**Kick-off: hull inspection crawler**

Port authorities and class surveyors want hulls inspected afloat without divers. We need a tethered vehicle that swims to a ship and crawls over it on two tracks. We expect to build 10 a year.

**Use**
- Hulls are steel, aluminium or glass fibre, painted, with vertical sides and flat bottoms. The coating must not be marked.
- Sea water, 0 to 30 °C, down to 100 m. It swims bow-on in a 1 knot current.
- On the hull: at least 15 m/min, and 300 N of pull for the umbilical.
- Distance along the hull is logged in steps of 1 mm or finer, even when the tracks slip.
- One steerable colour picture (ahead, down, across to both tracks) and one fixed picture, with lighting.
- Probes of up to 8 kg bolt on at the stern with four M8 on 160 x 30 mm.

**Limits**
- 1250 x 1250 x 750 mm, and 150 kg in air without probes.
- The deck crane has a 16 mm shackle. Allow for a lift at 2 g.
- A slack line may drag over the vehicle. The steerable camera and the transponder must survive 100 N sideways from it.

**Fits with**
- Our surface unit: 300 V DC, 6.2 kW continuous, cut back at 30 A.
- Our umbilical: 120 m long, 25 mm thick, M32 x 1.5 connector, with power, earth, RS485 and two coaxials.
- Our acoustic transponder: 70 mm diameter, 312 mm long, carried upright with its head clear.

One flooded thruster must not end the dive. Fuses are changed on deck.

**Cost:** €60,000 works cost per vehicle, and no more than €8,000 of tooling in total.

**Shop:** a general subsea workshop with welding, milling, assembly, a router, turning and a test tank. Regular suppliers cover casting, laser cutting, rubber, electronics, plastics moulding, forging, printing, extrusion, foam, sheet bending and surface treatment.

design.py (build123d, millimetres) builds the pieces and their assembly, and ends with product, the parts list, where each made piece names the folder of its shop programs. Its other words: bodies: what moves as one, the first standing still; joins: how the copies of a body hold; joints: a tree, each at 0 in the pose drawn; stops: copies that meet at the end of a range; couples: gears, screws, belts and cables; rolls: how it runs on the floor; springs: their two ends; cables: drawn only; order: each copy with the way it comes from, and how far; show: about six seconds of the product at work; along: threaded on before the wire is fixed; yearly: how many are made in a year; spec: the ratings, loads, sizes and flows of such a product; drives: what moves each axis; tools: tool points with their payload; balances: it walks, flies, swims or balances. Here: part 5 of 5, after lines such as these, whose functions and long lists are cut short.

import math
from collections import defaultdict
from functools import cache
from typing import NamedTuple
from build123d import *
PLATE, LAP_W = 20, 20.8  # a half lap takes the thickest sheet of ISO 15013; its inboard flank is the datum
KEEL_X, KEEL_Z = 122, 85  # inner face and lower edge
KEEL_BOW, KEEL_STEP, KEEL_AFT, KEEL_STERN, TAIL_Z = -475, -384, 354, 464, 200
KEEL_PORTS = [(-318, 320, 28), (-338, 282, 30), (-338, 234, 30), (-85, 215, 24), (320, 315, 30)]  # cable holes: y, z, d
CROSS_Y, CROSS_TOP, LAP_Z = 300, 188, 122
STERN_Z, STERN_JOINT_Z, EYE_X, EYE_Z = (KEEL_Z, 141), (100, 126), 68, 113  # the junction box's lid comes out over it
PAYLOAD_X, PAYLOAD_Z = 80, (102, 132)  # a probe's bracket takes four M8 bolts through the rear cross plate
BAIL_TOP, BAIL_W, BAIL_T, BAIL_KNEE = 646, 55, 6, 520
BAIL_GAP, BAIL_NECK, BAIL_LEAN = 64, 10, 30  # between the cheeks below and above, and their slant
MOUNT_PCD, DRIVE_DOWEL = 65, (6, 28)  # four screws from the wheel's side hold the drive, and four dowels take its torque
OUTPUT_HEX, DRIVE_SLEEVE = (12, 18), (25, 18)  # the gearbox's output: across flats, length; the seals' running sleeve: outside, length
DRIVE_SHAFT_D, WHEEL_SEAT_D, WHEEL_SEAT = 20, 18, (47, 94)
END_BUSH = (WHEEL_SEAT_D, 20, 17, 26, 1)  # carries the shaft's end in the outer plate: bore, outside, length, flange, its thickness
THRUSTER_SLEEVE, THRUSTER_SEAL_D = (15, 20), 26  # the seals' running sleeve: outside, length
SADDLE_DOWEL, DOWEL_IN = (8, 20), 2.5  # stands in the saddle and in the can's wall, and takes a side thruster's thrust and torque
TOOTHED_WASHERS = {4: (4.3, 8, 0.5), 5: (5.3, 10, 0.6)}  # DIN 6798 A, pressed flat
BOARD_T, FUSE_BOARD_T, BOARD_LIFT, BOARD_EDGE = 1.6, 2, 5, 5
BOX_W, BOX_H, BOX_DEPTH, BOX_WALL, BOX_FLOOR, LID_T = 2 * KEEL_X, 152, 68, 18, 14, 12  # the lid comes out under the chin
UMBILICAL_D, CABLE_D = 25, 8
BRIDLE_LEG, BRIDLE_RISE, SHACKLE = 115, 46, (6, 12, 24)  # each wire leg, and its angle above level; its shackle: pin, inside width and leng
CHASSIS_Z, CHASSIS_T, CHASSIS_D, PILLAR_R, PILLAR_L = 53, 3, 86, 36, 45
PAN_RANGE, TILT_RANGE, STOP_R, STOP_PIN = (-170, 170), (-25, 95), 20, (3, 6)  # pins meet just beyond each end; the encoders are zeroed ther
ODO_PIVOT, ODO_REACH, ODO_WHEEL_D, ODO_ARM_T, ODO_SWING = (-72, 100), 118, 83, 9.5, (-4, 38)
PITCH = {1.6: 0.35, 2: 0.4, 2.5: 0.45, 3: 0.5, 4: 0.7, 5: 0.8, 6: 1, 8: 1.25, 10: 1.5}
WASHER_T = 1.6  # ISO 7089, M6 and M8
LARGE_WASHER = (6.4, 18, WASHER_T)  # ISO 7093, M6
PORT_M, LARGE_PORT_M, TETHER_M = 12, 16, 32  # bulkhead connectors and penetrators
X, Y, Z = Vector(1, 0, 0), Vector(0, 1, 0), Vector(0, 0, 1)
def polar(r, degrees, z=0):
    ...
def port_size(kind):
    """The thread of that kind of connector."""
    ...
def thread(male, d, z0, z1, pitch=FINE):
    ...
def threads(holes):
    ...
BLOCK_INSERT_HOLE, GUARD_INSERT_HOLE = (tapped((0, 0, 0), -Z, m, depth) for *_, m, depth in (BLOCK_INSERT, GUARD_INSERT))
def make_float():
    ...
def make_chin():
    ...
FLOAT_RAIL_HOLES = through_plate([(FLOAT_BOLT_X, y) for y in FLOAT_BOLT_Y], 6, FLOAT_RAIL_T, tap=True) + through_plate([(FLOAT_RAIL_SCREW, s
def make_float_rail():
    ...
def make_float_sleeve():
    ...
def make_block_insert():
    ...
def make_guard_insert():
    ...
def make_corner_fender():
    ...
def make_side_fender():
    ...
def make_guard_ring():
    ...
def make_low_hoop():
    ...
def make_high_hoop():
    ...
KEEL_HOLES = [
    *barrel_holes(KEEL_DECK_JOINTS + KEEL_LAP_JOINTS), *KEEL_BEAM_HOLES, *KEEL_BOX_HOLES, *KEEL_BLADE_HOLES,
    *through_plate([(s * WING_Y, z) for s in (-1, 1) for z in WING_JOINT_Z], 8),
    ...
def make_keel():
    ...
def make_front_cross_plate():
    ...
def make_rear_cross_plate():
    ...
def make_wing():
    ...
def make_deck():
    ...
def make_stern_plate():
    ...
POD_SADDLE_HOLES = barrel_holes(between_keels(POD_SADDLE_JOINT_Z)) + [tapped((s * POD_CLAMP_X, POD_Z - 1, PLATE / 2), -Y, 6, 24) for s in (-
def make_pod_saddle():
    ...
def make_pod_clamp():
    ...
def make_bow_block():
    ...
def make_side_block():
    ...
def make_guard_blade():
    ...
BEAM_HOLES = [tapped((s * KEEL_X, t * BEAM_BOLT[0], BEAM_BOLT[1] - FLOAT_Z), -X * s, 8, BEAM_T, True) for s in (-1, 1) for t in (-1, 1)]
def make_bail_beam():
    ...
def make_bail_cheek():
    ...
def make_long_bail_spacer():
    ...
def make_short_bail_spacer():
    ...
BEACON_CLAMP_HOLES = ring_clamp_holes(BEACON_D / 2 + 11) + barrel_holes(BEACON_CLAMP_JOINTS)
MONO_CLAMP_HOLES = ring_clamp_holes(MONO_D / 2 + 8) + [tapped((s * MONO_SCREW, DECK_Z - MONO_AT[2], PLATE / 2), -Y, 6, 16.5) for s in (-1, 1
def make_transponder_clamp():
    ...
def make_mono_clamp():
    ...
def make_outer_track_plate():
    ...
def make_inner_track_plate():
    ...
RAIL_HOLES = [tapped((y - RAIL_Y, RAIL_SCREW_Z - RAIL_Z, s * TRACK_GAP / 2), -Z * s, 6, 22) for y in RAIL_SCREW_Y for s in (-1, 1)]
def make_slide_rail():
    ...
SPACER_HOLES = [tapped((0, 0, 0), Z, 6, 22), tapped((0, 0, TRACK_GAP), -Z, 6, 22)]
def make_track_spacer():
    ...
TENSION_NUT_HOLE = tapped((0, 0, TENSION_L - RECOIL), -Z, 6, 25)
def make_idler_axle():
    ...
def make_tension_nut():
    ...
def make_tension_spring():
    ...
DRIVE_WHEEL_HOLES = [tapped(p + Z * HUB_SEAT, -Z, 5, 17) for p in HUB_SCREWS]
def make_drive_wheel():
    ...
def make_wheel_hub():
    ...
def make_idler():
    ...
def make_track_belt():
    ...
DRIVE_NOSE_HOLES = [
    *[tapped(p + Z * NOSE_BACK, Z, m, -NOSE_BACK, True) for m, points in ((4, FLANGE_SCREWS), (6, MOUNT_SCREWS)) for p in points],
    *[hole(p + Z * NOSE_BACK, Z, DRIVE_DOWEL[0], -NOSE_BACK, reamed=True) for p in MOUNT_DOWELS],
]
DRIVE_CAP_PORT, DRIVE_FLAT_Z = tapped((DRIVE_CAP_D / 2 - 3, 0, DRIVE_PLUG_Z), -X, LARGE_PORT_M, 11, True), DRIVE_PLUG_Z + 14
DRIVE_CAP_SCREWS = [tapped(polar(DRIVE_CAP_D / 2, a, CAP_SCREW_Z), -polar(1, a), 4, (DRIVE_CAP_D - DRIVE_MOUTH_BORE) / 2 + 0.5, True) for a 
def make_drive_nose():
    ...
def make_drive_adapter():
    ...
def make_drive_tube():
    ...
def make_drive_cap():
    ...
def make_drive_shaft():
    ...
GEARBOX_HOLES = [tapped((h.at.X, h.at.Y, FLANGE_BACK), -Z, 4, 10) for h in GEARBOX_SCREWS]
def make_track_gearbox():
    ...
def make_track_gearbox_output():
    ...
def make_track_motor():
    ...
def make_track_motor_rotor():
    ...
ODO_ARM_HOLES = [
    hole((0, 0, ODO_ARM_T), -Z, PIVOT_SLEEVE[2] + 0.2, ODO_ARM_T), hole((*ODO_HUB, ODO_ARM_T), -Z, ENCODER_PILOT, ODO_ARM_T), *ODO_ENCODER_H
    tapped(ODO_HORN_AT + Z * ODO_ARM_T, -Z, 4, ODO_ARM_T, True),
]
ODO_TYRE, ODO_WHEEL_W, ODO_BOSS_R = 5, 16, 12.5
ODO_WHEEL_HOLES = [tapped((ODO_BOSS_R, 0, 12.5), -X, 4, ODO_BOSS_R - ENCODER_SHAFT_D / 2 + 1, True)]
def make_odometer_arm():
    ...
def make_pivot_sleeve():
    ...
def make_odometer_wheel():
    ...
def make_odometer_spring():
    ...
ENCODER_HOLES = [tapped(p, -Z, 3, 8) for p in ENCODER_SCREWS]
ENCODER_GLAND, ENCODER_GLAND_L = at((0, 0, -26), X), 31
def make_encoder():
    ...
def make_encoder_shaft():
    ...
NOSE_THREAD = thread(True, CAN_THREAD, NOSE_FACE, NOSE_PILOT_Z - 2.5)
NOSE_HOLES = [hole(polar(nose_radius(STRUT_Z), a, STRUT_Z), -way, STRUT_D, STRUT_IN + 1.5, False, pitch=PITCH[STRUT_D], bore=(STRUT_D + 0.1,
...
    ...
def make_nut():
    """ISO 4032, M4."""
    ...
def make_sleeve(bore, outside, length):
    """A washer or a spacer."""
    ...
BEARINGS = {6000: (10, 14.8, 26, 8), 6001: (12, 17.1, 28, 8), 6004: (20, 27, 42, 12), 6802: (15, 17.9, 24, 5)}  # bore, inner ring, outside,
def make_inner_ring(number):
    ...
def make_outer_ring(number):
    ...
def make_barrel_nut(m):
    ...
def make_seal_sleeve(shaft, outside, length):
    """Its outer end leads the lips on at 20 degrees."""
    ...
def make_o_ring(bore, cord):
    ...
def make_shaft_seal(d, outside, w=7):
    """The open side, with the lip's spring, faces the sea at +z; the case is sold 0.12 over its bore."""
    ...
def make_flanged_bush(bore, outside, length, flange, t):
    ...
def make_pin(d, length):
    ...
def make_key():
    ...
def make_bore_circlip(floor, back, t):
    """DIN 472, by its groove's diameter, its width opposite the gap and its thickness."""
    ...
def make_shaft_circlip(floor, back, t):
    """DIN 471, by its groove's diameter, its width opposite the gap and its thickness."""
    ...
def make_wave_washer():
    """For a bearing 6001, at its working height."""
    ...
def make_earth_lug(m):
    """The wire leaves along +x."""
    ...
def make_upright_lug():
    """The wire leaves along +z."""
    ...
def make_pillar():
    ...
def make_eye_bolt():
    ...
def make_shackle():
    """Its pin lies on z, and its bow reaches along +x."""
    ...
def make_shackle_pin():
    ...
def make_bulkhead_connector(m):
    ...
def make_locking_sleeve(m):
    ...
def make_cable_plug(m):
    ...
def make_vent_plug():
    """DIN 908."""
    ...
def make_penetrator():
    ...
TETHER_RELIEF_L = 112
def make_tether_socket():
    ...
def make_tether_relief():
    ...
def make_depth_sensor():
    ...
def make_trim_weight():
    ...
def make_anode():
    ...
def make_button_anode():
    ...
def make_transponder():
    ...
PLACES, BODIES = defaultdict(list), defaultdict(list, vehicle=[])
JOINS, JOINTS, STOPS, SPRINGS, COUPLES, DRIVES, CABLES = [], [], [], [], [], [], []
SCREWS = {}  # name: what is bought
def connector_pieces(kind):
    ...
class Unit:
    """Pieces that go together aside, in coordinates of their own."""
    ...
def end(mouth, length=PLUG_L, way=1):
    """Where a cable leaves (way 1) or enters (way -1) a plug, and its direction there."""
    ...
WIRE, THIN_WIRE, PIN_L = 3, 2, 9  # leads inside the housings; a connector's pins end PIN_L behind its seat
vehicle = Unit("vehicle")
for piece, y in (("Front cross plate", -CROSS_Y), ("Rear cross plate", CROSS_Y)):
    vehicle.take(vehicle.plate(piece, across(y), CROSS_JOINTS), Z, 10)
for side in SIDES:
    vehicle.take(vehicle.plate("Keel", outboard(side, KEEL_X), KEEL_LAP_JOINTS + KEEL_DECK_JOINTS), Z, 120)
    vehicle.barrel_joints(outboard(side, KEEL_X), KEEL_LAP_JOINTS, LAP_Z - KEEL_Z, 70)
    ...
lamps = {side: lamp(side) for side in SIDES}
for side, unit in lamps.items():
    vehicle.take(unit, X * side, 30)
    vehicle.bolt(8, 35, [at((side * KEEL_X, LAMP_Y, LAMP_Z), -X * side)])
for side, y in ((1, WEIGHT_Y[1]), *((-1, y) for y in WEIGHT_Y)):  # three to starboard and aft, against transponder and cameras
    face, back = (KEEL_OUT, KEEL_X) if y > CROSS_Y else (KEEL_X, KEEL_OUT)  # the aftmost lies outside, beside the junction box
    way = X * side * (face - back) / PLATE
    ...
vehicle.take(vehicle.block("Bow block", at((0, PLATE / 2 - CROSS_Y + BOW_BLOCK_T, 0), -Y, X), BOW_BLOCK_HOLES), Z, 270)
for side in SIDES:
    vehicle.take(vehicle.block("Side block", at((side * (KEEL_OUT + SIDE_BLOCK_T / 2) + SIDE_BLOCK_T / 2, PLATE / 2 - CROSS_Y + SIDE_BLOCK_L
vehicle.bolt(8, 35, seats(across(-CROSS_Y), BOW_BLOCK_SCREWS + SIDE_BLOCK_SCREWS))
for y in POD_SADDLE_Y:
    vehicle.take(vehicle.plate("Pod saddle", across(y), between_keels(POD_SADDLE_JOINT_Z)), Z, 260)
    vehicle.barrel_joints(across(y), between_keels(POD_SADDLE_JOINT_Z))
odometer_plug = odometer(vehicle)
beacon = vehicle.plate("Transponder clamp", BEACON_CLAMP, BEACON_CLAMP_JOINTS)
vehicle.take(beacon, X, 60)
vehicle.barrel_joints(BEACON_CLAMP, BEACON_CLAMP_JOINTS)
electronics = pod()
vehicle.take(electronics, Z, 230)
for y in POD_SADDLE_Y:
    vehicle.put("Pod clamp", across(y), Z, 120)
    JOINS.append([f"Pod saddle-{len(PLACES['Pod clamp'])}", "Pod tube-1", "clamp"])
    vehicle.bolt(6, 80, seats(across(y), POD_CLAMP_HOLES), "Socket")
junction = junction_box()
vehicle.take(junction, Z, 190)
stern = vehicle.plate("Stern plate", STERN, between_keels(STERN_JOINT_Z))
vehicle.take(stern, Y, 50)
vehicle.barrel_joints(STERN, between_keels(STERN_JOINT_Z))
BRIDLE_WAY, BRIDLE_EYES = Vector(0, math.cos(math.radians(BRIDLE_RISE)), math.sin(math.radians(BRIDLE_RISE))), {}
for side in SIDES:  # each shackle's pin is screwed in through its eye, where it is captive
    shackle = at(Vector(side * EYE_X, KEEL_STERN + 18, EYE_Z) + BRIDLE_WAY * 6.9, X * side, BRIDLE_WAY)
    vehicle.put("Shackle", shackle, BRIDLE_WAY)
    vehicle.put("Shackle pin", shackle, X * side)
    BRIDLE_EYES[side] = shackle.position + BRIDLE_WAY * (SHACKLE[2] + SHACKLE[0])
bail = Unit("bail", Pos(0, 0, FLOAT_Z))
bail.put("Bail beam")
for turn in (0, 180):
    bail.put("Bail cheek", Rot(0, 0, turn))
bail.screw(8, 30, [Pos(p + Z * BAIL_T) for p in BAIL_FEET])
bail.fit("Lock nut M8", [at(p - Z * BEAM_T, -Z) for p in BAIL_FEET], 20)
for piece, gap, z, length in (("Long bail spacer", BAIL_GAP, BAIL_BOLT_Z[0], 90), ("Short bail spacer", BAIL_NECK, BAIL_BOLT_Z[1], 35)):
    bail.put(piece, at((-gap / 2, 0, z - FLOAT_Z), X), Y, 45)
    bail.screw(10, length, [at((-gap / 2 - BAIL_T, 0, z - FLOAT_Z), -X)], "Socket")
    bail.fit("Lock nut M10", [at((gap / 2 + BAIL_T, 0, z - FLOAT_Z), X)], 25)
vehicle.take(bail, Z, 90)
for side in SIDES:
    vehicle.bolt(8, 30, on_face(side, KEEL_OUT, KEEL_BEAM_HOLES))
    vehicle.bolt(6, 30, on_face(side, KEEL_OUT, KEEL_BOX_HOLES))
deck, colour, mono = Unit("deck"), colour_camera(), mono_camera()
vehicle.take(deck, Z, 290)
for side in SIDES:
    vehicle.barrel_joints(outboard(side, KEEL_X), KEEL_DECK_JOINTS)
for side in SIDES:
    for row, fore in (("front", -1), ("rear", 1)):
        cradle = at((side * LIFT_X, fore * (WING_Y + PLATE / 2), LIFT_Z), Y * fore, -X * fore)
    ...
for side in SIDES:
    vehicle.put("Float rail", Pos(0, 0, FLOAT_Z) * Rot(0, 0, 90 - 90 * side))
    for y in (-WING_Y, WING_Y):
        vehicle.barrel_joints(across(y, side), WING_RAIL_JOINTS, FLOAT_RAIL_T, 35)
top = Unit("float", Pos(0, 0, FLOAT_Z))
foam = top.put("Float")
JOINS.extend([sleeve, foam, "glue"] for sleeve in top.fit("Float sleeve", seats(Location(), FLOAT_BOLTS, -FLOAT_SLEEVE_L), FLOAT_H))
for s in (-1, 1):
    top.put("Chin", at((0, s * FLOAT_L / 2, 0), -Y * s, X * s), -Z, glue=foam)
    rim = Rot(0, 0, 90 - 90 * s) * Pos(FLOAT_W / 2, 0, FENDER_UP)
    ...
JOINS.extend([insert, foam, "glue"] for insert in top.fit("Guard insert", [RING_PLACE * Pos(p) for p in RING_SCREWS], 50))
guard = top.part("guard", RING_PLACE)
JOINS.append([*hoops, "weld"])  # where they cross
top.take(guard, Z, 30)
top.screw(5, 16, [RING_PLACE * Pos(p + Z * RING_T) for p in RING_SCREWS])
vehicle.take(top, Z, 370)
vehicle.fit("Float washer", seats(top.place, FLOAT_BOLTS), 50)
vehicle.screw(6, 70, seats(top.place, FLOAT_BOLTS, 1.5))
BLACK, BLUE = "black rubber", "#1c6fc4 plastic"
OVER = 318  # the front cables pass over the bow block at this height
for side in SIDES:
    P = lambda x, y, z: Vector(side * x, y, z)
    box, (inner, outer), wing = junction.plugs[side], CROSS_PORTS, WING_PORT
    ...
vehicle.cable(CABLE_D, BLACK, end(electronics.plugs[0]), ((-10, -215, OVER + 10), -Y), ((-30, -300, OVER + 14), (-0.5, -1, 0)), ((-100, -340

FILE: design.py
vehicle.cable(CABLE_D, BLACK, end(electronics.plugs[5]), ((22, -200, 230), Z), ((22, -200, 275), Z), ((22, -240, OVER), -Y), ((25, -275, OVER), -Y), ((45, -305, 275), (0.5, 0, -1)), end(mono.plug, way=-1))
LINK_PORT = KEEL_PORTS[4]
vehicle.cable(CABLE_D, BLACK, end(electronics.plugs[3]), ((-85, -185, 245), (-0.2, 0, 1)), ((-95, -125, LINK_PORT[1]), Y), ((-92, 280, LINK_PORT[1]), Y), ((-KEEL_X - PLATE / 2, *LINK_PORT[:2]), -X), ((-225, 350, 290), (0, 1, -0.6)), end(junction.plugs[-1][3], way=-1))
ODO_PORT = KEEL_PORTS[3]
gland, inward = end(odometer_plug, ENCODER_GLAND_L, -1)
vehicle.cable(6, BLACK, end(electronics.plugs[6]), ((78, -182, 208), X), ((107, -140, ODO_PORT[1]), Y), ((KEEL_X + PLATE / 2, *ODO_PORT[:2]), X), ((gland.X - 15, ODO_PIVOT[0] - 8, 160), (0.3, 0, -1)),
              ((gland.X, ODO_PIVOT[0] + 25, ODO_PIVOT[1] - 6), inward, "odometer arm"), (gland, inward, "odometer arm"))

# The umbilical's pull goes by a braided grip, its strop and two equal wire legs to the eyes. The grip gets 500 from the eyes, and so 660 from the
# bend relief, at most; a bight of 720 lies between them, and keeps the plug free of load whichever way the umbilical leads
GRIP, GRIP_END, BRAID_TURNS = Vector(-140, 790, 445), Vector(-300, 916, 492), 2
grip = Plane(GRIP, z_dir=GRIP_END - GRIP)
BIGHT = [((55, 680, 215), (1, 0.9, -0.2)), ((140, 770, 270), (0.4, 0.6, 1)), ((125, 800, 390), (-0.6, -0.1, 1)), ((0, 765, 450), (-1, -0.3, -0.1))]
vehicle.cable(UMBILICAL_D, "#f0d020 plastic", end(junction.tether, TETHER_RELIEF_L), *BIGHT, (GRIP, grip.z_dir), (GRIP_END, grip.z_dir), ((-420, 978, 604), (-0.7, 0.1, 1)), ((-480, 948, 729), (-0.3, -0.3, 1)))
braid_r, braid_step = UMBILICAL_D / 2 + 0.8, (GRIP_END - GRIP).length / (4 * BRAID_TURNS)
for hand in (-1, 1):
    for start in range(0, 360, 90):
        spots = [(polar(braid_r, start + 90 * hand * k, braid_step * k), polar(hand * braid_r * math.pi / 2, start + 90 * hand * k + 90, braid_step)) for k in range(4 * BRAID_TURNS + 1)]
        Unit("grip", grip.location).cable(1.5, "stainless steel", *spots)
BRIDLE_APEX = (BRIDLE_EYES[1] + BRIDLE_EYES[-1]) / 2 + BRIDLE_WAY * math.sqrt(BRIDLE_LEG**2 - EYE_X**2)
for a, b in ((BRIDLE_EYES[1], BRIDLE_APEX), (BRIDLE_EYES[-1], BRIDLE_APEX), (BRIDLE_APEX, GRIP - Z * braid_r)):
    vehicle.cable(4, "stainless steel", (a, b - a), (b, b - a))

# ---------------------------------------------------------------- the product

PP, POM, STEEL, ALU = "PP", "acetal (POM)", "stainless steel 316", "aluminium 6061-T6"
NATURAL, YELLOW, STAINLESS, RED = "#e4e0d6 plastic", "#f5cf12 paint", "stainless steel", "#d8261c plastic"


def made(material, finish, holes=(), *cut):
    return {"material": material, "finish": finish, "threads": threads(holes) + list(cut)}


def bought(name, material, finish, grams, *cut, **more):
    return {"bought": name, "material": material, "finish": finish, "grams": grams, "threads": list(cut), **more}


MADE = {
    "Float": made("foam", YELLOW), "Chin": made("foam", YELLOW), "Bow block": made("foam", YELLOW), "Side block": made("foam", YELLOW),
    "Float rail": made(STEEL, STAINLESS, FLOAT_RAIL_HOLES), "Float sleeve": made(STEEL, STAINLESS),
    "Corner fender": made("rubber EPDM", BLACK), "Side fender": made("rubber EPDM", BLACK),
    "Guard ring": made(STEEL, STAINLESS), "Low hoop": made(STEEL, STAINLESS), "High hoop": made(STEEL, STAINLESS),
    "Keel": made(PP, NATURAL, KEEL_HOLES), "Front cross plate": made(PP, NATURAL), "Rear cross plate": made(PP, NATURAL), "Wing": made(PP, NATURAL),
    "Deck": made(PP, NATURAL), "Stern plate": made(PP, NATURAL), "Pod saddle": made(PP, NATURAL, POD_SADDLE_HOLES), "Pod clamp": made(PP, NATURAL),
    "Guard blade": made(STEEL, STAINLESS), "Bail beam": made(STEEL, STAINLESS, BEAM_HOLES), "Bail cheek": made(STEEL, STAINLESS),
    "Long bail spacer": made(STEEL, STAINLESS), "Short bail spacer": made(STEEL, STAINLESS),
    "Transponder clamp": made(PP, NATURAL, BEACON_CLAMP_HOLES), "Mono clamp": made(PP, NATURAL, MONO_CLAMP_HOLES),
    "Outer track plate": made(PP, NATURAL), "Inner track plate": made(PP, NATURAL),
    "Slide rail": made("HDPE", "#2f9e6a plastic", RAIL_HOLES), "Track spacer": made(POM, "black plastic", SPACER_HOLES), "Idler axle": made(STEEL, STAINLESS),
    "Drive wheel": made(POM, "black plastic", DRIVE_WHEEL_HOLES), "Wheel hub": made(STEEL, STAINLESS), "Idler": made(POM, "black plastic"),
    "Drive nose": made(STEEL, STAINLESS, DRIVE_NOSE_HOLES), "Drive adapter": made(STEEL, STAINLESS), "Drive tube": made(STEEL, STAINLESS),
    "Drive cap": made(STEEL, STAINLESS, [DRIVE_CAP_PORT, *DRIVE_CAP_SCREWS]), "Drive shaft": made(STEEL, STAINLESS),
    "Odometer arm": made(POM, "black plastic", ODO_ARM_HOLES), "Odometer wheel": made(POM, "black plastic", ODO_WHEEL_HOLES), "Odometer spring": made("stainless steel 304", STAINLESS),
    "Pivot sleeve": made(STEEL, STAINLESS),
    "Thruster nose": made(ALU, "#1b1b1d anodised aluminium", NOSE_HOLES, NOSE_THREAD), "Thruster can": made(STEEL, STAINLESS, CAN_HOLES, CAN_SOCKET),
    "Thruster cap": made(ALU, "#4b4a46 anodised aluminium", END_CAP_HOLES), "Thruster cover": made(ALU, "#4b4a46 anodised aluminium"),
    "Thruster shaft": made(STEEL, STAINLESS, [], THRUSTER_SHAFT_THREAD), "Duct strut": made(STEEL, STAINLESS, [], STRUT_THREAD),

    "Duct": made("PA12", "#174a9c paint"), "Right propeller": made("PA12", "#d8261c paint"), "Left propeller": made("PA12", "#d8261c paint"), "Driver board": made("FR4", "green"),
    "Cradle": made(STEEL, STAINLESS), "Thruster saddle": made(PP, NATURAL), "Thruster strap": made(STEEL, STAINLESS),
    "Pod tube": made(ALU, "#55564f anodised aluminium"), "Front pod cap": made(ALU, "#55564f anodised aluminium", FRONT_CAP_HOLES), "Rear pod cap": made(ALU, "#55564f anodised aluminium", REAR_CAP_HOLES),
    "Tray": made("aluminium 5052-H32", "aluminium", TRAY_HOLES), "Control board": made("FR4", "green"), "Fuse board": made("FR4", "green"),
    "Junction box": made(ALU, "#5a2224 anodised aluminium", BOX_HOLES), "Box lid": made(ALU, "#b9b8b0 anodised aluminium", LID_HOLES),
    "Camera spacer": made(PP, NATURAL), "Camera cap": made(STEEL, STAINLESS, CAMERA_CAP_HOLES, CAMERA_CAP_THREAD), "Camera tube": made(STEEL, STAINLESS, [], *CAMERA_TUBE_THREADS),
    "Dome bezel": made(STEEL, STAINLESS, [], BEZEL_THREAD), "Camera chassis": made(ALU, "aluminium"), "Pan spindle": made("brass C360", "brass", SPINDLE_HOLES),
    "Pinion": made("brass C360", "brass", PINION_HOLES), "Tilt gear": made("brass C360", "brass"), "Yoke": made("aluminium 5052-H32", "#1b1b1d anodised aluminium"), "Lens collar": made(ALU, "#1b1b1d anodised aluminium", COLLAR_HOLES),
    "Mono housing": made(STEEL, STAINLESS, [MONO_PORT], MONO_THREAD), "Mono bezel": made(POM, "black plastic", [], MONO_BEZEL_THREAD),
    "Lamp base": made(STEEL, STAINLESS, LAMP_BASE_HOLES), "Lamp head": made(STEEL, STAINLESS, LAMP_HEAD_HOLES), "Lamp shade": made(STEEL, STAINLESS),
    "Block insert": made(STEEL, STAINLESS, [BLOCK_INSERT_HOLE]), "Guard insert": made(STEEL, STAINLESS, [GUARD_INSERT_HOLE]),
    "Tension nut": made(STEEL, STAINLESS, [TENSION_NUT_HOLE]), "Tension spring": made("stainless steel 304", STAINLESS), "Stator liner": made("phenolic laminate", "#7a4a22 plastic"),
}

MOTOR = "frameless brushless motor 80 x 38, bore 20, 300 V 900 W, 3 N m at 2800 rpm, Hall sensors"
GEAR_MOTOR = "brushless motor 42 mm, 24 V 150 W, Hall sensors and encoder, with planetary gearbox 52 mm, 91:1, hexagon output 12"
MICRO_MOTOR = "micro metal gear motor N20, 12 V, 30 rpm, encoder"
CONNECTORS = {  # no plug fits a socket of another kind; mono camera, odometer and payload each use their own contacts of the eight
    "Bulkhead": "wet-mate bulkhead connector M16 x 1.5, 6 socket contacts, earth first, 600 V 10 A, with moulded plug and locking sleeve",
    "Lamp": "wet-mate bulkhead connector M12 x 1.5, 2 ways, 10 A, with moulded plug and locking sleeve",
    "Signal": "wet-mate bulkhead connector M12 x 1.5, 8 ways, 5 A, with moulded plug and locking sleeve",
    "Camera": "dry-mate polarised bulkhead connector M12 x 1.5, 14 ways, 2 A, 300 m deep, with moulded plug and locking sleeve",
    "Drive": "dry-mate polarised bulkhead connector M16 x 1.5, 3 ways of 15 A and 9 of 3 A, 300 m deep, with moulded plug and locking sleeve",
    "Link": "dry-mate polarised bulkhead connector M16 x 1.5, 6 ways of 600 V 10 A, earth first, and 2 coaxial, 300 m deep, with moulded plug and locking sleeve",
}
TETHER = "umbilical connector M32 x 1.5, power inlet 600 V DC 40 A, earthed shell, 2 signal and 2 coaxial ways, with plug and bend relief for 25 mm cable"
D_SHACKLE = "D shackle 6 mm with screw pin, 3 kN, stainless A4"
ENCODER = "submersible incremental encoder 38 mm, 5 V, 500 pulses, 10 mm shaft"


def port_thread(length, d=PORT_M):
    return thread(True, d, 0, -length)


def connector_entries(name, m):
    socket, sleeve, plug = {PORT_M: (35, 9, 14), LARGE_PORT_M: (70, 14, 24)}[m]  # grams
    return bought(name, "brass, neoprene", STAINLESS, socket, port_thread(PIN_L, m)), bought(name, POM, RED, sleeve), bought(name, "neoprene", BLACK, plug)


BOUGHT = {
    "Track belt": bought("timing belt T20, 75 wide, endless, 2000 long, 100 teeth, with notched guide 12 x 12 and ribbed back", "polyurethane, aramid cords", "#f1efe8 plastic", 1790, flexible=True),
    "Track gearbox": bought(GEAR_MOTOR, "steel", "steel", 470, *threads(GEARBOX_HOLES)), "Track gearbox output": bought(GEAR_MOTOR, "steel", "steel", 300),
    "Track motor": bought(GEAR_MOTOR, "steel, copper", "black paint", 330), "Track motor rotor": bought(GEAR_MOTOR, "steel, neodymium", "nickel", 110),
    "Stator": bought(MOTOR, "laminated silicon steel", "steel", 900), "Windings": bought(MOTOR, "copper, potted", "copper", 190), "Rotor": bought(MOTOR, "steel ring with neodymium magnets", "nickel", 440),
    "Gear motor": bought(MICRO_MOTOR, "steel, brass", "steel", 11, *threads(GEAR_MOTOR_HOLES)), "Gear motor shaft": bought(MICRO_MOTOR, "steel", "steel", 1),
    "Encoder": bought(ENCODER, STEEL, STAINLESS, 190, *threads(ENCODER_HOLES)), "Encoder shaft": bought(ENCODER, STEEL, STAINLESS, 28),
    "Converter": bought("DC-DC converter, full brick, 200 to 400 V in, 24 V 500 W out, reinforced insulation 3 kV", "aluminium, potted", "black plastic", 250),
    "Brake resistor": bought("thick-film power resistor 3.3 ohm 200 W, SOT-227, insulated base", "copper, epoxy", "black plastic", 30),
    "Blocking diode": bought("rectifier diode module 1200 V 60 A, SOT-227, insulated base", "copper, epoxy", "black plastic", 30),
    "Gap pad": bought("soft thermal gap pad 34 x 10 x 4, 5 W/mK, 6 kV, adhesive on one side", "silicone", "light grey plastic", 4.3),
    "Track driver": bought("brushless servo drive 24 V, 10 A, Hall and encoder inputs", "aluminium, FR4", "dark grey paint", 210),
    "Zoom camera": bought("colour zoom camera block 12 V 2 W, with focus and zoom motors", "plastic, glass", "black plastic", 35),
    "Mono camera": bought("wide-angle monochrome camera 12 V 2 W, 30 mm, with LED ring", "aluminium, glass", "black plastic", 45),
    "Dome": bought("acrylic dome port 94 x 5, flanged, 300 m", "acrylic", "clear", 125), "Mono port": bought("borosilicate window 40 x 6", "glass", "clear", 17),
    "Lamp glass": bought("precision-bore borosilicate tube 36 x 107, bore 30 H8, mouths ground to 18 degrees and fire-polished", "glass", "clear", 75), "Bulb holder": bought("ceramic lamp holder G6.35, 17 mm", "steatite", "white plastic", 9),
    "Bulb": bought("halogen capsule G6.35, 24 V 150 W", "glass", "clear", 4),
    "Depth sensor": bought("piezoresistive pressure sensor 20 bar, 3.3 V, I2C, M12 x 1.5", STEEL, STAINLESS, 35, port_thread(14)),
    "Transponder": bought("acoustic transponder 70 x 312, with its own battery", "aluminium, polyurethane", "black rubber", 2100),
    "Trim weight": bought("coated lead trim weight 2.8 kg, 100 x 66 x 38", "lead", "dark grey paint", 2770),
    "Anode": bought("zinc disc anode 60 x 16", "zinc", "zinc", 280), "Button anode": bought("zinc button anode 12 x 8 with M4 stud", "zinc", "zinc", 7, thread(True, 4, 0, -4.5, PITCH[4])),
    **{piece: entry for kind, name in CONNECTORS.items() for piece, entry in zip(connector_pieces(kind), connector_entries(name, port_size(kind)))},
    "Vent plug": bought("screw plug DIN908 M12x1.5 with seal in its collar, stainless A4", STEEL, STAINLESS, 14, port_thread(12)),
    "Penetrator": bought("moulded cable penetrator M12 x 1.5 with seal, for 8 mm cable, 600 V 10 A", "brass, polyurethane", BLACK, 24, port_thread(6)),
    "Tether socket": bought(TETHER, STEEL, STAINLESS, 260, port_thread(LID_T, TETHER_M)), "Tether relief": bought(TETHER, "stainless steel, polyurethane", BLACK, 210),
    "Eye bolt": bought("eye bolt M8 x 35, stainless A4", STEEL, STAINLESS, 60, thread(True, 8, 0, -35, PITCH[8])),
    "Shackle": bought(D_SHACKLE, STEEL, STAINLESS, 20), "Shackle pin": bought(D_SHACKLE, STEEL, STAINLESS, 8),
    "Barrel nut": bought("cross dowel barrel nut M8, 12 x 20, slotted, stainless A4", STEEL, STAINLESS, 14, {"male": False, "d": 8, "pitch": PITCH[8], "from": [-6, 0, -10], "to": [6, 0, -10]}),
    "Barrel nut M6": bought("cross dowel barrel nut M6, 10 x 20, slotted, stainless A4", STEEL, STAINLESS, 10, {"male": False, "d": 6, "pitch": PITCH[6], "from": [-5, 0, -10], "to": [5, 0, -10]}),
    "Toothed washer": bought("serrated lock washer DIN 6798 A 5.3, stainless A4", STEEL, STAINLESS, 0.3),
    "Toothed washer M4": bought("serrated lock washer DIN 6798 A 4.3, stainless A4", STEEL, STAINLESS, 0.15),
    "Large washer": bought("large washer ISO 7093, 6.4 x 18 x 1.6, stainless A4", STEEL, STAINLESS, 2.8),
    "Pillar": bought("male-female hexagon standoff M3 x 45 + 6, 5.5 across flats, brass", "brass", "nickel", 10, thread(True, 3, 0, -6, PITCH[3]), thread(False, 3, PILLAR_L, PILLAR_L - 8, PITCH[3])),
    "Board spacer": bought("spacer sleeve 3.2 x 6 x 5, nylon", "PA6", "white plastic", 0.1),
    "Float washer": bought("penny washer 6.4 x 25 x 1.5, stainless A4", STEEL, STAINLESS, 5),
    "Wave washer": bought("wave spring washer for bearing 6001, 27.6 x 23 x 0.4, 40 N", "spring steel", "bright steel", 0.6, flexible=True),
    "Earth lug M4": bought("bare ring terminal 2.5 mm2, M4", "copper, tinned", "tin", 1.2), "Earth lug M5": bought("bare ring terminal 6 mm2, M5", "copper, tinned", "tin", 2.2),
    "Upright earth lug": bought("bare ring terminal 2.5 mm2, M4, bent 90 degrees", "copper, tinned", "tin", 1.2),
    "End bush": bought("flanged plain bush 18 x 20 x 17, flange 26, plastic", POM, "light grey plastic", 2),
    "Drive key": bought("parallel key DIN6885 A 6 x 6 x 32, stainless A4", STEEL, STAINLESS, 9),
    "Idler bush": bought("flanged plain bush 20 x 23 x 21.5, flange 30, plastic", POM, "light grey plastic", 4), "Tilt bush": bought("flanged plain bush 6 x 8 x 4, flange 12, plastic", POM, "light grey plastic", 0.2),
    "Drive seal": bought("rotary shaft seal 25 x 35 x 7, PTFE lip in a stainless case, 25 bar", "PTFE, stainless steel", BLACK, 10),
    "Thruster seal": bought("rotary shaft seal 15 x 26 x 7, PTFE lip in a stainless case, 25 bar", "PTFE, stainless steel", BLACK, 8),
    "Drive seal sleeve": bought("ceramic shaft sleeve 20 x 25 x 18, ground, 1200 HV", "zirconia", "white plastic", 18),
    "Thruster seal sleeve": bought("ceramic shaft sleeve 12 x 15 x 20, ground, 1200 HV", "zirconia", "white plastic", 7),
    "Thruster bore circlip": bought("bore circlip DIN 472 26 x 1.2, groove 27.2 x 1.3", "spring steel", "blackened steel", 1.6),
    "Thruster shaft circlip": bought("shaft circlip DIN 471 10 x 1, groove 9.6 x 1.1", "spring steel", "blackened steel", 0.3),
    "Bore circlip": bought("bore circlip DIN 472 42 x 1.75, groove 44.5 x 1.85", "spring steel", "blackened steel", 5.4),
    "Shaft circlip": bought("shaft circlip DIN 471 15 x 1, groove 14.3 x 1.1", "spring steel", "blackened steel", 0.7),
    "Wheel circlip": bought("shaft circlip DIN 471 18 x 1.2, groove 17 x 1.3, stainless A4", STEEL, STAINLESS, 1.1),
    "Lid ring": bought("O-ring 202 x 3, nbr", "rubber NBR", BLACK, 6),
    "Propeller pin": {"bought": "ISO2338 4x24", "finish": STAINLESS}, "Stop pin": {"bought": "ISO2338 3x6", "finish": STAINLESS}, "Trunnion pin": {"bought": "ISO2338 6x14", "finish": STAINLESS},
    "Drive dowel": {"bought": "ISO2338 6x28", "finish": STAINLESS}, "Saddle dowel": {"bought": "ISO2338 8x20", "finish": STAINLESS},
    "Duct insert": {"bought": "INSERT M5x9.5"},
    "Nut M4": {"bought": "ISO4032 M4", "finish": STAINLESS}, **{f"Washer M{m}": {"bought": f"ISO7089 M{m}", "finish": STAINLESS} for m in (6, 8)},
    **{f"Lock nut M{m}": {"bought": f"ISO7040 M{m}", "finish": STAINLESS} for m in (6, 8, 10)},
    **{f"Bearing {number} {ring}": {"bought": f"BEARING {number}"} for number in BEARINGS for ring in ("inner", "outer")},
    **{name: {"bought": name.replace("O-ring", "ORING")} for name in PLACES if name.startswith("O-ring")},
    "O-ring 25x3": bought("O-ring 25 x 3, FKM 75, 200 C", "rubber FKM", BLACK, 1.1),  # beside the halogen bulbs
    "O-ring 70x5": bought("O-ring 70 x 5, NBR 70", "rubber NBR", BLACK, 5.6),  # the odometer's tyre, drawn stretched
    **{name: {"bought": size, "finish": STAINLESS} for name, size in SCREWS.items()},
}

if __name__ == "__main__":
    assembly = Compound(children=[
        *[place * make_float() for place in PLACES["Float"]],  # Float
        *[place * make_chin() for place in PLACES["Chin"]],  # Chin
        *[place * make_bow_block() for place in PLACES["Bow block"]],  # Bow block
        *[place * make_side_block() for place in PLACES["Side block"]],  # Side block
        *[place * make_float_rail() for place in PLACES["Float rail"]],  # Float rail
        *[place * make_float_sleeve() for place in PLACES["Float sleeve"]],  # Float sleeve
        *[place * make_corner_fender() for place in PLACES["Corner fender"]],  # Corner fender
        *[place * make_side_fender() for place in PLACES["Side fender"]],  # Side fender
        *[place * make_guard_ring() for place in PLACES["Guard ring"]],  # Guard ring
        *[place * make_low_hoop() for place in PLACES["Low hoop"]],  # Low hoop
        *[place * make_high_hoop() for place in PLACES["High hoop"]],  # High hoop
        *[place * make_keel() for place in PLACES["Keel"]],  # Keel
        *[place * make_front_cross_plate() for place in PLACES["Front cross plate"]],  # Front cross plate
        *[place * make_rear_cross_plate() for place in PLACES["Rear cross plate"]],  # Rear cross plate
        *[place * make_wing() for place in PLACES["Wing"]],  # Wing
        *[place * make_deck() for place in PLACES["Deck"]],  # Deck
        *[place * make_stern_plate() for place in PLACES["Stern plate"]],  # Stern plate
        *[place * make_pod_saddle() for place in PLACES["Pod saddle"]],  # Pod saddle
        *[place * make_pod_clamp() for place in PLACES["Pod clamp"]],  # Pod clamp
        *[place * make_guard_blade() for place in PLACES["Guard blade"]],  # Guard blade
        *[place * make_bail_beam() for place in PLACES["Bail beam"]],  # Bail beam
        *[place * make_bail_cheek() for place in PLACES["Bail cheek"]],  # Bail cheek
        *[place * make_long_bail_spacer() for place in PLACES["Long bail spacer"]],  # Long bail spacer
        *[place * make_short_bail_spacer() for place in PLACES["Short bail spacer"]],  # Short bail spacer
        *[place * make_transponder_clamp() for place in PLACES["Transponder clamp"]],  # Transponder clamp
        *[place * make_mono_clamp() for place in PLACES["Mono clamp"]],  # Mono clamp
        *[place * make_outer_track_plate() for place in PLACES["Outer track plate"]],  # Outer track plate
        *[place * make_inner_track_plate() for place in PLACES["Inner track plate"]],  # Inner track plate
        *[place * make_slide_rail() for place in PLACES["Slide rail"]],  # Slide rail
        *[place * make_track_spacer() for place in PLACES["Track spacer"]],  # Track spacer
        *[place * make_idler_axle() for place in PLACES["Idler axle"]],  # Idler axle
        *[place * make_drive_wheel() for place in PLACES["Drive wheel"]],  # Drive wheel
        *[place * make_wheel_hub() for place in PLACES["Wheel hub"]],  # Wheel hub
        *[place * make_idler() for place in PLACES["Idler"]],  # Idler
        *[place * make_drive_nose() for place in PLACES["Drive nose"]],  # Drive nose
        *[place * make_drive_adapter() for place in PLACES["Drive adapter"]],  # Drive adapter
        *[place * make_drive_tube() for place in PLACES["Drive tube"]],  # Drive tube
        *[place * make_drive_cap() for place in PLACES["Drive cap"]],  # Drive cap
        *[place * make_drive_shaft() for place in PLACES["Drive shaft"]],  # Drive shaft
        *[place * make_odometer_arm() for place in PLACES["Odometer arm"]],  # Odometer arm
        *[place * make_odometer_wheel() for place in PLACES["Odometer wheel"]],  # Odometer wheel
        *[place * make_odometer_spring() for place in PLACES["Odometer spring"]],  # Odometer spring
        *[place * make_pivot_sleeve() for place in PLACES["Pivot sleeve"]],  # Pivot sleeve
        *[place * make_thruster_nose() for place in PLACES["Thruster nose"]],  # Thruster nose
        *[place * make_thruster_can() for place in PLACES["Thruster can"]],  # Thruster can
        *[place * make_thruster_cap() for place in PLACES["Thruster cap"]],  # Thruster cap
        *[place * make_thruster_cover() for place in PLACES["Thruster cover"]],  # Thruster cover
        *[place * make_thruster_shaft() for place in PLACES["Thruster shaft"]],  # Thruster shaft
        *[place * make_duct_strut() for place in PLACES["Duct strut"]],  # Duct strut
        *[place * make_duct() for place in PLACES["Duct"]],  # Duct
        *[place * make_right_propeller() for place in PLACES["Right propeller"]],  # Right propeller
        *[place * make_left_propeller() for place in PLACES["Left propeller"]],  # Left propeller
        *[place * make_driver_board() for place in PLACES["Driver board"]],  # Driver board
        *[place * make_cradle() for place in PLACES["Cradle"]],  # Cradle
        *[place * make_thruster_saddle() for place in PLACES["Thruster saddle"]],  # Thruster saddle
        *[place * make_thruster_strap() for place in PLACES["Thruster strap"]],  # Thruster strap
        *[place * make_pod_tube() for place in PLACES["Pod tube"]],  # Pod tube
        *[place * make_front_pod_cap() for place in PLACES["Front pod cap"]],  # Front pod cap
        *[place * make_rear_pod_cap() for place in PLACES["Rear pod cap"]],  # Rear pod cap
        *[place * make_tray() for place in PLACES["Tray"]],  # Tray
        *[place * make_control_board() for place in PLACES["Control board"]],  # Control board
        *[place * make_fuse_board() for place in PLACES["Fuse board"]],  # Fuse board
        *[place * make_junction_box() for place in PLACES["Junction box"]],  # Junction box
        *[place * make_box_lid() for place in PLACES["Box lid"]],  # Box lid
        *[place * make_camera_spacer() for place in PLACES["Camera spacer"]],  # Camera spacer
        *[place * make_camera_cap() for place in PLACES["Camera cap"]],  # Camera cap
        *[place * make_camera_tube() for place in PLACES["Camera tube"]],  # Camera tube
        *[place * make_dome_bezel() for place in PLACES["Dome bezel"]],  # Dome bezel
        *[place * make_camera_chassis() for place in PLACES["Camera chassis"]],  # Camera chassis
        *[place * make_pan_spindle() for place in PLACES["Pan spindle"]],  # Pan spindle
        *[place * make_pinion() for place in PLACES["Pinion"]],  # Pinion
        *[place * make_tilt_gear() for place in PLACES["Tilt gear"]],  # Tilt gear
        *[place * make_yoke() for place in PLACES["Yoke"]],  # Yoke
        *[place * make_lens_collar() for place in PLACES["Lens collar"]],  # Lens collar
        *[place * make_mono_housing() for place in PLACES["Mono housing"]],  # Mono housing
        *[place * make_mono_bezel() for place in PLACES["Mono bezel"]],  # Mono bezel
        *[place * make_lamp_base() for place in PLACES["Lamp base"]],  # Lamp base
        *[place * make_lamp_head() for place in PLACES["Lamp head"]],  # Lamp head
        *[place * make_lamp_shade() for place in PLACES["Lamp shade"]],  # Lamp shade
        *[place * make_block_insert() for place in PLACES["Block insert"]],  # Block insert
        *[place * make_guard_insert() for place in PLACES["Guard insert"]],  # Guard insert
        *[place * make_tension_nut() for place in PLACES["Tension nut"]],  # Tension nut
        *[place * make_tension_spring() for place in PLACES["Tension spring"]],  # Tension spring
        *[place * make_stator_liner() for place in PLACES["Stator liner"]],  # Stator liner
        *[place * make_track_belt() for place in PLACES["Track belt"]],  # Track belt
        *[place * make_track_gearbox() for place in PLACES["Track gearbox"]],  # Track gearbox
        *[place * make_track_gearbox_output() for place in PLACES["Track gearbox output"]],  # Track gearbox output
        *[place * make_track_motor() for place in PLACES["Track motor"]],  # Track motor
        *[place * make_track_motor_rotor() for place in PLACES["Track motor rotor"]],  # Track motor rotor
        *[place * make_stator() for place in PLACES["Stator"]],  # Stator
        *[place * make_windings() for place in PLACES["Windings"]],  # Windings
        *[place * make_rotor() for place in PLACES["Rotor"]],  # Rotor
        *[place * make_gear_motor() for place in PLACES["Gear motor"]],  # Gear motor
        *[place * make_gear_motor_shaft() for place in PLACES["Gear motor shaft"]],  # Gear motor shaft
        *[place * make_encoder() for place in PLACES["Encoder"]],  # Encoder
        *[place * make_encoder_shaft() for place in PLACES["Encoder shaft"]],  # Encoder shaft
        *[place * make_converter() for place in PLACES["Converter"]],  # Converter
        *[place * make_power_module() for place in PLACES["Brake resistor"]],  # Brake resistor
        *[place * make_power_module() for place in PLACES["Blocking diode"]],  # Blocking diode
        *[place * make_gap_pad() for place in PLACES["Gap pad"]],  # Gap pad
        *[place * make_track_driver() for place in PLACES["Track driver"]],  # Track driver
        *[place * make_zoom_camera() for place in PLACES["Zoom camera"]],  # Zoom camera
        *[place * make_mono_camera() for place in PLACES["Mono camera"]],  # Mono camera
        *[place * make_dome() for place in PLACES["Dome"]],  # Dome
        *[place * make_mono_port() for place in PLACES["Mono port"]],  # Mono port
        *[place * make_lamp_glass() for place in PLACES["Lamp glass"]],  # Lamp glass
        *[place * make_bulb_holder() for place in PLACES["Bulb holder"]],  # Bulb holder
        *[place * make_bulb() for place in PLACES["Bulb"]],  # Bulb
        *[place * make_depth_sensor() for place in PLACES["Depth sensor"]],  # Depth sensor
        *[place * make_transponder() for place in PLACES["Transponder"]],  # Transponder
        *[place * make_trim_weight() for place in PLACES["Trim weight"]],  # Trim weight
        *[place * make_anode() for place in PLACES["Anode"]],  # Anode
        *[place * make_button_anode() for place in PLACES["Button anode"]],  # Button anode
        *[place * make_bulkhead_connector(LARGE_PORT_M) for place in PLACES["Bulkhead connector"]],  # Bulkhead connector
        *[place * make_locking_sleeve(LARGE_PORT_M) for place in PLACES["Locking sleeve"]],  # Locking sleeve
        *[place * make_cable_plug(LARGE_PORT_M) for place in PLACES["Cable plug"]],  # Cable plug
        *[place * make_bulkhead_connector(PORT_M) for place in PLACES["Lamp connector"]],  # Lamp connector
        *[place * make_locking_sleeve(PORT_M) for place in PLACES["Lamp locking sleeve"]],  # Lamp locking sleeve
        *[place * make_cable_plug(PORT_M) for place in PLACES["Lamp plug"]],  # Lamp plug
        *[place * make_bulkhead_connector(PORT_M) for place in PLACES["Signal connector"]],  # Signal connector
        *[place * make_locking_sleeve(PORT_M) for place in PLACES["Signal locking sleeve"]],  # Signal locking sleeve
        *[place * make_cable_plug(PORT_M) for place in PLACES["Signal plug"]],  # Signal plug
        *[place * make_bulkhead_connector(PORT_M) for place in PLACES["Camera connector"]],  # Camera connector
        *[place * make_locking_sleeve(PORT_M) for place in PLACES["Camera locking sleeve"]],  # Camera locking sleeve
        *[place * make_cable_plug(PORT_M) for place in PLACES["Camera plug"]],  # Camera plug
        *[place * make_bulkhead_connector(LARGE_PORT_M) for place in PLACES["Drive connector"]],  # Drive connector
        *[place * make_locking_sleeve(LARGE_PORT_M) for place in PLACES["Drive locking sleeve"]],  # Drive locking sleeve
        *[place * make_cable_plug(LARGE_PORT_M) for place in PLACES["Drive plug"]],  # Drive plug
        *[place * make_bulkhead_connector(LARGE_PORT_M) for place in PLACES["Link connector"]],  # Link connector
        *[place * make_locking_sleeve(LARGE_PORT_M) for place in PLACES["Link locking sleeve"]],  # Link locking sleeve
        *[place * make_cable_plug(LARGE_PORT_M) for place in PLACES["Link plug"]],  # Link plug
        *[place * make_vent_plug() for place in PLACES["Vent plug"]],  # Vent plug
        *[place * make_penetrator() for place in PLACES["Penetrator"]],  # Penetrator
        *[place * make_tether_socket() for place in PLACES["Tether socket"]],  # Tether socket
        *[place * make_tether_relief() for place in PLACES["Tether relief"]],  # Tether relief
        *[place * make_eye_bolt() for place in PLACES["Eye bolt"]],  # Eye bolt
        *[place * make_shackle() for place in PLACES["Shackle"]],  # Shackle
        *[place * make_shackle_pin() for place in PLACES["Shackle pin"]],  # Shackle pin
        *[place * make_barrel_nut(8) for place in PLACES["Barrel nut"]],  # Barrel nut
        *[place * make_barrel_nut(6) for place in PLACES["Barrel nut M6"]],  # Barrel nut M6
        *[place * make_sleeve(*TOOTHED_WASHERS[5]) for place in PLACES["Toothed washer"]],  # Toothed washer
        *[place * make_sleeve(*TOOTHED_WASHERS[4]) for place in PLACES["Toothed washer M4"]],  # Toothed washer M4
        *[place * make_sleeve(*LARGE_WASHER) for place in PLACES["Large washer"]],  # Large washer
        *[place * make_pillar() for place in PLACES["Pillar"]],  # Pillar
        *[place * make_sleeve(3.2, 6, BOARD_LIFT) for place in PLACES["Board spacer"]],  # Board spacer
        *[place * make_sleeve(6.4, 25, 1.5) for place in PLACES["Float washer"]],  # Float washer
        *[place * make_wave_washer() for place in PLACES["Wave washer"]],  # Wave washer
        *[place * make_earth_lug(4) for place in PLACES["Earth lug M4"]],  # Earth lug M4
        *[place * make_earth_lug(5) for place in PLACES["Earth lug M5"]],  # Earth lug M5
        *[place * make_upright_lug() for place in PLACES["Upright earth lug"]],  # Upright earth lug
        *[place * make_flanged_bush(*END_BUSH) for place in PLACES["End bush"]],  # End bush
        *[place * make_key() for place in PLACES["Drive key"]],  # Drive key
        *[place * make_flanged_bush(20, 23, 21.5, 30, 1.5) for place in PLACES["Idler bush"]],  # Idler bush
        *[place * make_flanged_bush(6, 8, 4, 12, 1) for place in PLACES["Tilt bush"]],  # Tilt bush
        *[place * make_shaft_seal(DRIVE_SLEEVE[0], 35) for place in PLACES["Drive seal"]],  # Drive seal
        *[place * make_shaft_seal(THRUSTER_SLEEVE[0], THRUSTER_SEAL_D) for place in PLACES["Thruster seal"]],  # Thruster seal
        *[place * make_seal_sleeve(DRIVE_SHAFT_D, *DRIVE_SLEEVE) for place in PLACES["Drive seal sleeve"]],  # Drive seal sleeve
        *[place * make_seal_sleeve(12, *THRUSTER_SLEEVE) for place in PLACES["Thruster seal sleeve"]],  # Thruster seal sleeve
        *[place * make_bore_circlip(44.5, 4.1, 1.75) for place in PLACES["Bore circlip"]],  # Bore circlip
        *[place * make_bore_circlip(27.2, 2.8, 1.2) for place in PLACES["Thruster bore circlip"]],  # Thruster bore circlip
        *[place * make_shaft_circlip(9.6, 1.8, 1) for place in PLACES["Thruster shaft circlip"]],  # Thruster shaft circlip
        *[place * make_shaft_circlip(14.3, 2.2, 1) for place in PLACES["Shaft circlip"]],  # Shaft circlip
        *[place * make_shaft_circlip(17, 2.4, 1.2) for place in PLACES["Wheel circlip"]],  # Wheel circlip
        *[place * make_lid_ring() for place in PLACES["Lid ring"]],  # Lid ring
        *[place * make_pin(4, 24) for place in PLACES["Propeller pin"]],  # Propeller pin
        *[place * make_pin(*STOP_PIN) for place in PLACES["Stop pin"]],  # Stop pin
        *[place * make_pin(6, 14) for place in PLACES["Trunnion pin"]],  # Trunnion pin
        *[place * make_pin(*DRIVE_DOWEL) for place in PLACES["Drive dowel"]],  # Drive dowel
        *[place * make_pin(*SADDLE_DOWEL) for place in PLACES["Saddle dowel"]],  # Saddle dowel

        *[place * make_insert() for place in PLACES["Duct insert"]],  # Duct insert
        *[place * make_nut() for place in PLACES["Nut M4"]],  # Nut M4
        *[place * make_sleeve(6.4, 12, WASHER_T) for place in PLACES["Washer M6"]],  # Washer M6
        *[place * make_sleeve(8.4, 16, WASHER_T) for place in PLACES["Washer M8"]],  # Washer M8
        *[place * make_lock_nut(6) for place in PLACES["Lock nut M6"]],  # Lock nut M6
        *[place * make_lock_nut(8) for place in PLACES["Lock nut M8"]],  # Lock nut M8
        *[place * make_lock_nut(10) for place in PLACES["Lock nut M10"]],  # Lock nut M10
        *[place * make_inner_ring(6000) for place in PLACES["Bearing 6000 inner"]],  # Bearing 6000 inner
        *[place * make_outer_ring(6000) for place in PLACES["Bearing 6000 outer"]],  # Bearing 6000 outer
        *[place * make_inner_ring(6001) for place in PLACES["Bearing 6001 inner"]],  # Bearing 6001 inner
        *[place * make_outer_ring(6001) for place in PLACES["Bearing 6001 outer"]],  # Bearing 6001 outer
        *[place * make_inner_ring(6004) for place in PLACES["Bearing 6004 inner"]],  # Bearing 6004 inner
        *[place * make_outer_ring(6004) for place in PLACES["Bearing 6004 outer"]],  # Bearing 6004 outer
        *[place * make_inner_ring(6802) for place in PLACES["Bearing 6802 inner"]],  # Bearing 6802 inner
        *[place * make_outer_ring(6802) for place in PLACES["Bearing 6802 outer"]],  # Bearing 6802 outer
        *[place * make_button_screw(2.5, 6) for place in PLACES["Button screw M2.5x6"]],  # Button screw M2.5x6
        *[place * make_button_screw(3, 8) for place in PLACES["Button screw M3x8"]],  # Button screw M3x8
        *[place * make_button_screw(3, 10) for place in PLACES["Button screw M3x10"]],  # Button screw M3x10
        *[place * make_button_screw(3, 12) for place in PLACES["Button screw M3x12"]],  # Button screw M3x12
        *[place * make_button_screw(3, 20) for place in PLACES["Button screw M3x20"]],  # Button screw M3x20
        *[place * make_button_screw(4, 8) for place in PLACES["Button screw M4x8"]],  # Button screw M4x8
        *[place * make_button_screw(5, 10) for place in PLACES["Button screw M5x10"]],  # Button screw M5x10
        *[place * make_button_screw(5, 12) for place in PLACES["Button screw M5x12"]],  # Button screw M5x12
        *[place * make_button_screw(5, 16) for place in PLACES["Button screw M5x16"]],  # Button screw M5x16
        *[place * make_button_screw(5, 20) for place in PLACES["Button screw M5x20"]],  # Button screw M5x20
        *[place * make_button_screw(6, 20) for place in PLACES["Button screw M6x20"]],  # Button screw M6x20
        *[place * make_button_screw(6, 30) for place in PLACES["Button screw M6x30"]],  # Button screw M6x30
        *[place * make_button_screw(6, 35) for place in PLACES["Button screw M6x35"]],  # Button screw M6x35
        *[place * make_button_screw(6, 40) for place in PLACES["Button screw M6x40"]],  # Button screw M6x40
        *[place * make_button_screw(6, 50) for place in PLACES["Button screw M6x50"]],  # Button screw M6x50
        *[place * make_button_screw(6, 55) for place in PLACES["Button screw M6x55"]],  # Button screw M6x55
        *[place * make_button_screw(6, 70) for place in PLACES["Button screw M6x70"]],  # Button screw M6x70
        *[place * make_button_screw(8, 30) for place in PLACES["Button screw M8x30"]],  # Button screw M8x30
        *[place * make_button_screw(8, 35) for place in PLACES["Button screw M8x35"]],  # Button screw M8x35
        *[place * make_button_screw(8, 50) for place in PLACES["Button screw M8x50"]],  # Button screw M8x50
        *[place * make_button_screw(8, 70) for place in PLACES["Button screw M8x70"]],  # Button screw M8x70
        *[place * make_button_screw(8, 75) for place in PLACES["Button screw M8x75"]],  # Button screw M8x75
        *[place * make_o_ring(25, 3) for place in PLACES["O-ring 25x3"]],  # O-ring 25x3
        *[place * make_o_ring(27, 2) for place in PLACES["O-ring 27x2"]],  # O-ring 27x2
        *[place * make_o_ring(33, 2) for place in PLACES["O-ring 33x2"]],  # O-ring 33x2
        *[place * make_o_ring(50, 2) for place in PLACES["O-ring 50x2"]],  # O-ring 50x2
        *[place * make_o_ring(51, 2) for place in PLACES["O-ring 51x2"]],  # O-ring 51x2
        *[place * make_o_ring(ODO_WHEEL_D - 2 * ODO_TYRE, ODO_TYRE) for place in PLACES["O-ring 70x5"]],  # O-ring 70x5
        *[place * make_o_ring(79, 2) for place in PLACES["O-ring 79x2"]],  # O-ring 79x2
        *[place * make_o_ring(81, 2) for place in PLACES["O-ring 81x2"]],  # O-ring 81x2
        *[place * make_o_ring(83, 2) for place in PLACES["O-ring 83x2"]],  # O-ring 83x2
        *[place * make_o_ring(87, 2) for place in PLACES["O-ring 87x2"]],  # O-ring 87x2
        *[place * make_o_ring(181, 3) for place in PLACES["O-ring 181x3"]],  # O-ring 181x3
        *[place * make_set_screw(2, 4) for place in PLACES["Set screw M2x4"]],  # Set screw M2x4
        *[place * make_set_screw(3, 3) for place in PLACES["Set screw M3x3"]],  # Set screw M3x3
        *[place * make_set_screw(3, 4) for place in PLACES["Set screw M3x4"]],  # Set screw M3x4
        *[place * make_set_screw(4, 6) for place in PLACES["Set screw M4x6"]],  # Set screw M4x6
        *[place * make_set_screw(4, 8) for place in PLACES["Set screw M4x8"]],  # Set screw M4x8
        *[place * make_socket_screw(1.6, 3) for place in PLACES["Socket screw M1.6x3"]],  # Socket screw M1.6x3
        *[place * make_socket_screw(3, 16) for place in PLACES["Socket screw M3x16"]],  # Socket screw M3x16
        *[place * make_socket_screw(4, 12) for place in PLACES["Socket screw M4x12"]],  # Socket screw M4x12
        *[place * make_socket_screw(4, 20) for place in PLACES["Socket screw M4x20"]],  # Socket screw M4x20
        *[place * make_socket_screw(4, 25) for place in PLACES["Socket screw M4x25"]],  # Socket screw M4x25
        *[place * make_socket_screw(4, 35) for place in PLACES["Socket screw M4x35"]],  # Socket screw M4x35
        *[place * make_socket_screw(6, 80) for place in PLACES["Socket screw M6x80"]],  # Socket screw M6x80
        *[place * make_socket_screw(10, 35) for place in PLACES["Socket screw M10x35"]],  # Socket screw M10x35
        *[place * make_socket_screw(10, 90) for place in PLACES["Socket screw M10x90"]],  # Socket screw M10x90
        *[place * make_tapping_screw(6.3, 38) for place in PLACES["Tapping screw 6.3x38"]],  # Tapping screw 6.3x38
    ])

PROPELLERS = [drive["joint"] for drive in DRIVES if drive["joint"].endswith("propeller")]
spin = lambda lift, push: {name: push if "side" in name else lift for name in PROPELLERS}
product = {
    "name": "Roving Bat hull-crawling ROV",
    "yearly": 10,
    "pieces": {**{name: {"folder": name.lower().replace(" ", "_"), **piece} for name, piece in MADE.items()}, **BOUGHT},
    "bodies": dict(BODIES),
    # Every screw without a lock nut has thread lock, and those in wet aluminium a paste; anodes, connectors and the earth screws, which toothed washers lock,
    # go in dry, on masked metal
    "joins": JOINS,
    "joints": JOINTS,
    "stops": STOPS,
    "couples": COUPLES,
    "springs": SPRINGS,
    "drives": DRIVES,
    "tools": [{"on": "Rear cross plate-1", "at": [0, CROSS_Y + PLATE / 2, sum(PAYLOAD_Z) / 2], "payload_kg": 8}],
    "balances": True,
    "rolls": {"along": [0, -1, 0], "wheels": [["port track", "Drive wheel-1"], ["starboard track", "Drive wheel-2"], ["odometer wheel", "O-ring 70x5-1"]], "driven_by": "port track"},
    "cables": CABLES,
    "order": vehicle.steps,
    "show": [
        {"move": spin(0, 1080), "seconds": 1, "steady": True},
        {"light": True, "seconds": 0.3},
        {"move": {**spin(1080, 1440), "tilt": 60}, "seconds": 1, "steady": True},
        {"move": {**spin(2520, 1440), "port track": 360, "starboard track": 360, "pan": 120}, "seconds": 1.7, "steady": True},
        {"move": {**spin(3960, 1440), "port track": 720, "starboard track": 720, "pan": -120, "tilt": 20}, "seconds": 2, "steady": True},
    ],
    "spec": {"size": [1105, 1085, 646], "grams": 135000, "volts": 300, "watts": 6200,
             "loads": [{"on": "Bail cheek-1", "newtons": 1350, "way": [0, 0, 1], "at": [-BAIL_NECK / 2, 0, BAIL_TOP - 15]},  # each cheek's share of a lift at 2 g
                       {"on": "Eye bolt-1", "newtons": 1000, "way": [0, 1, 0], "at": [-EYE_X, KEEL_STERN + 28, EYE_Z]},  # both tracks' peak pull on one leg of the bridle
                       {"joint": "port track", "newton_metres": 40}]},
}
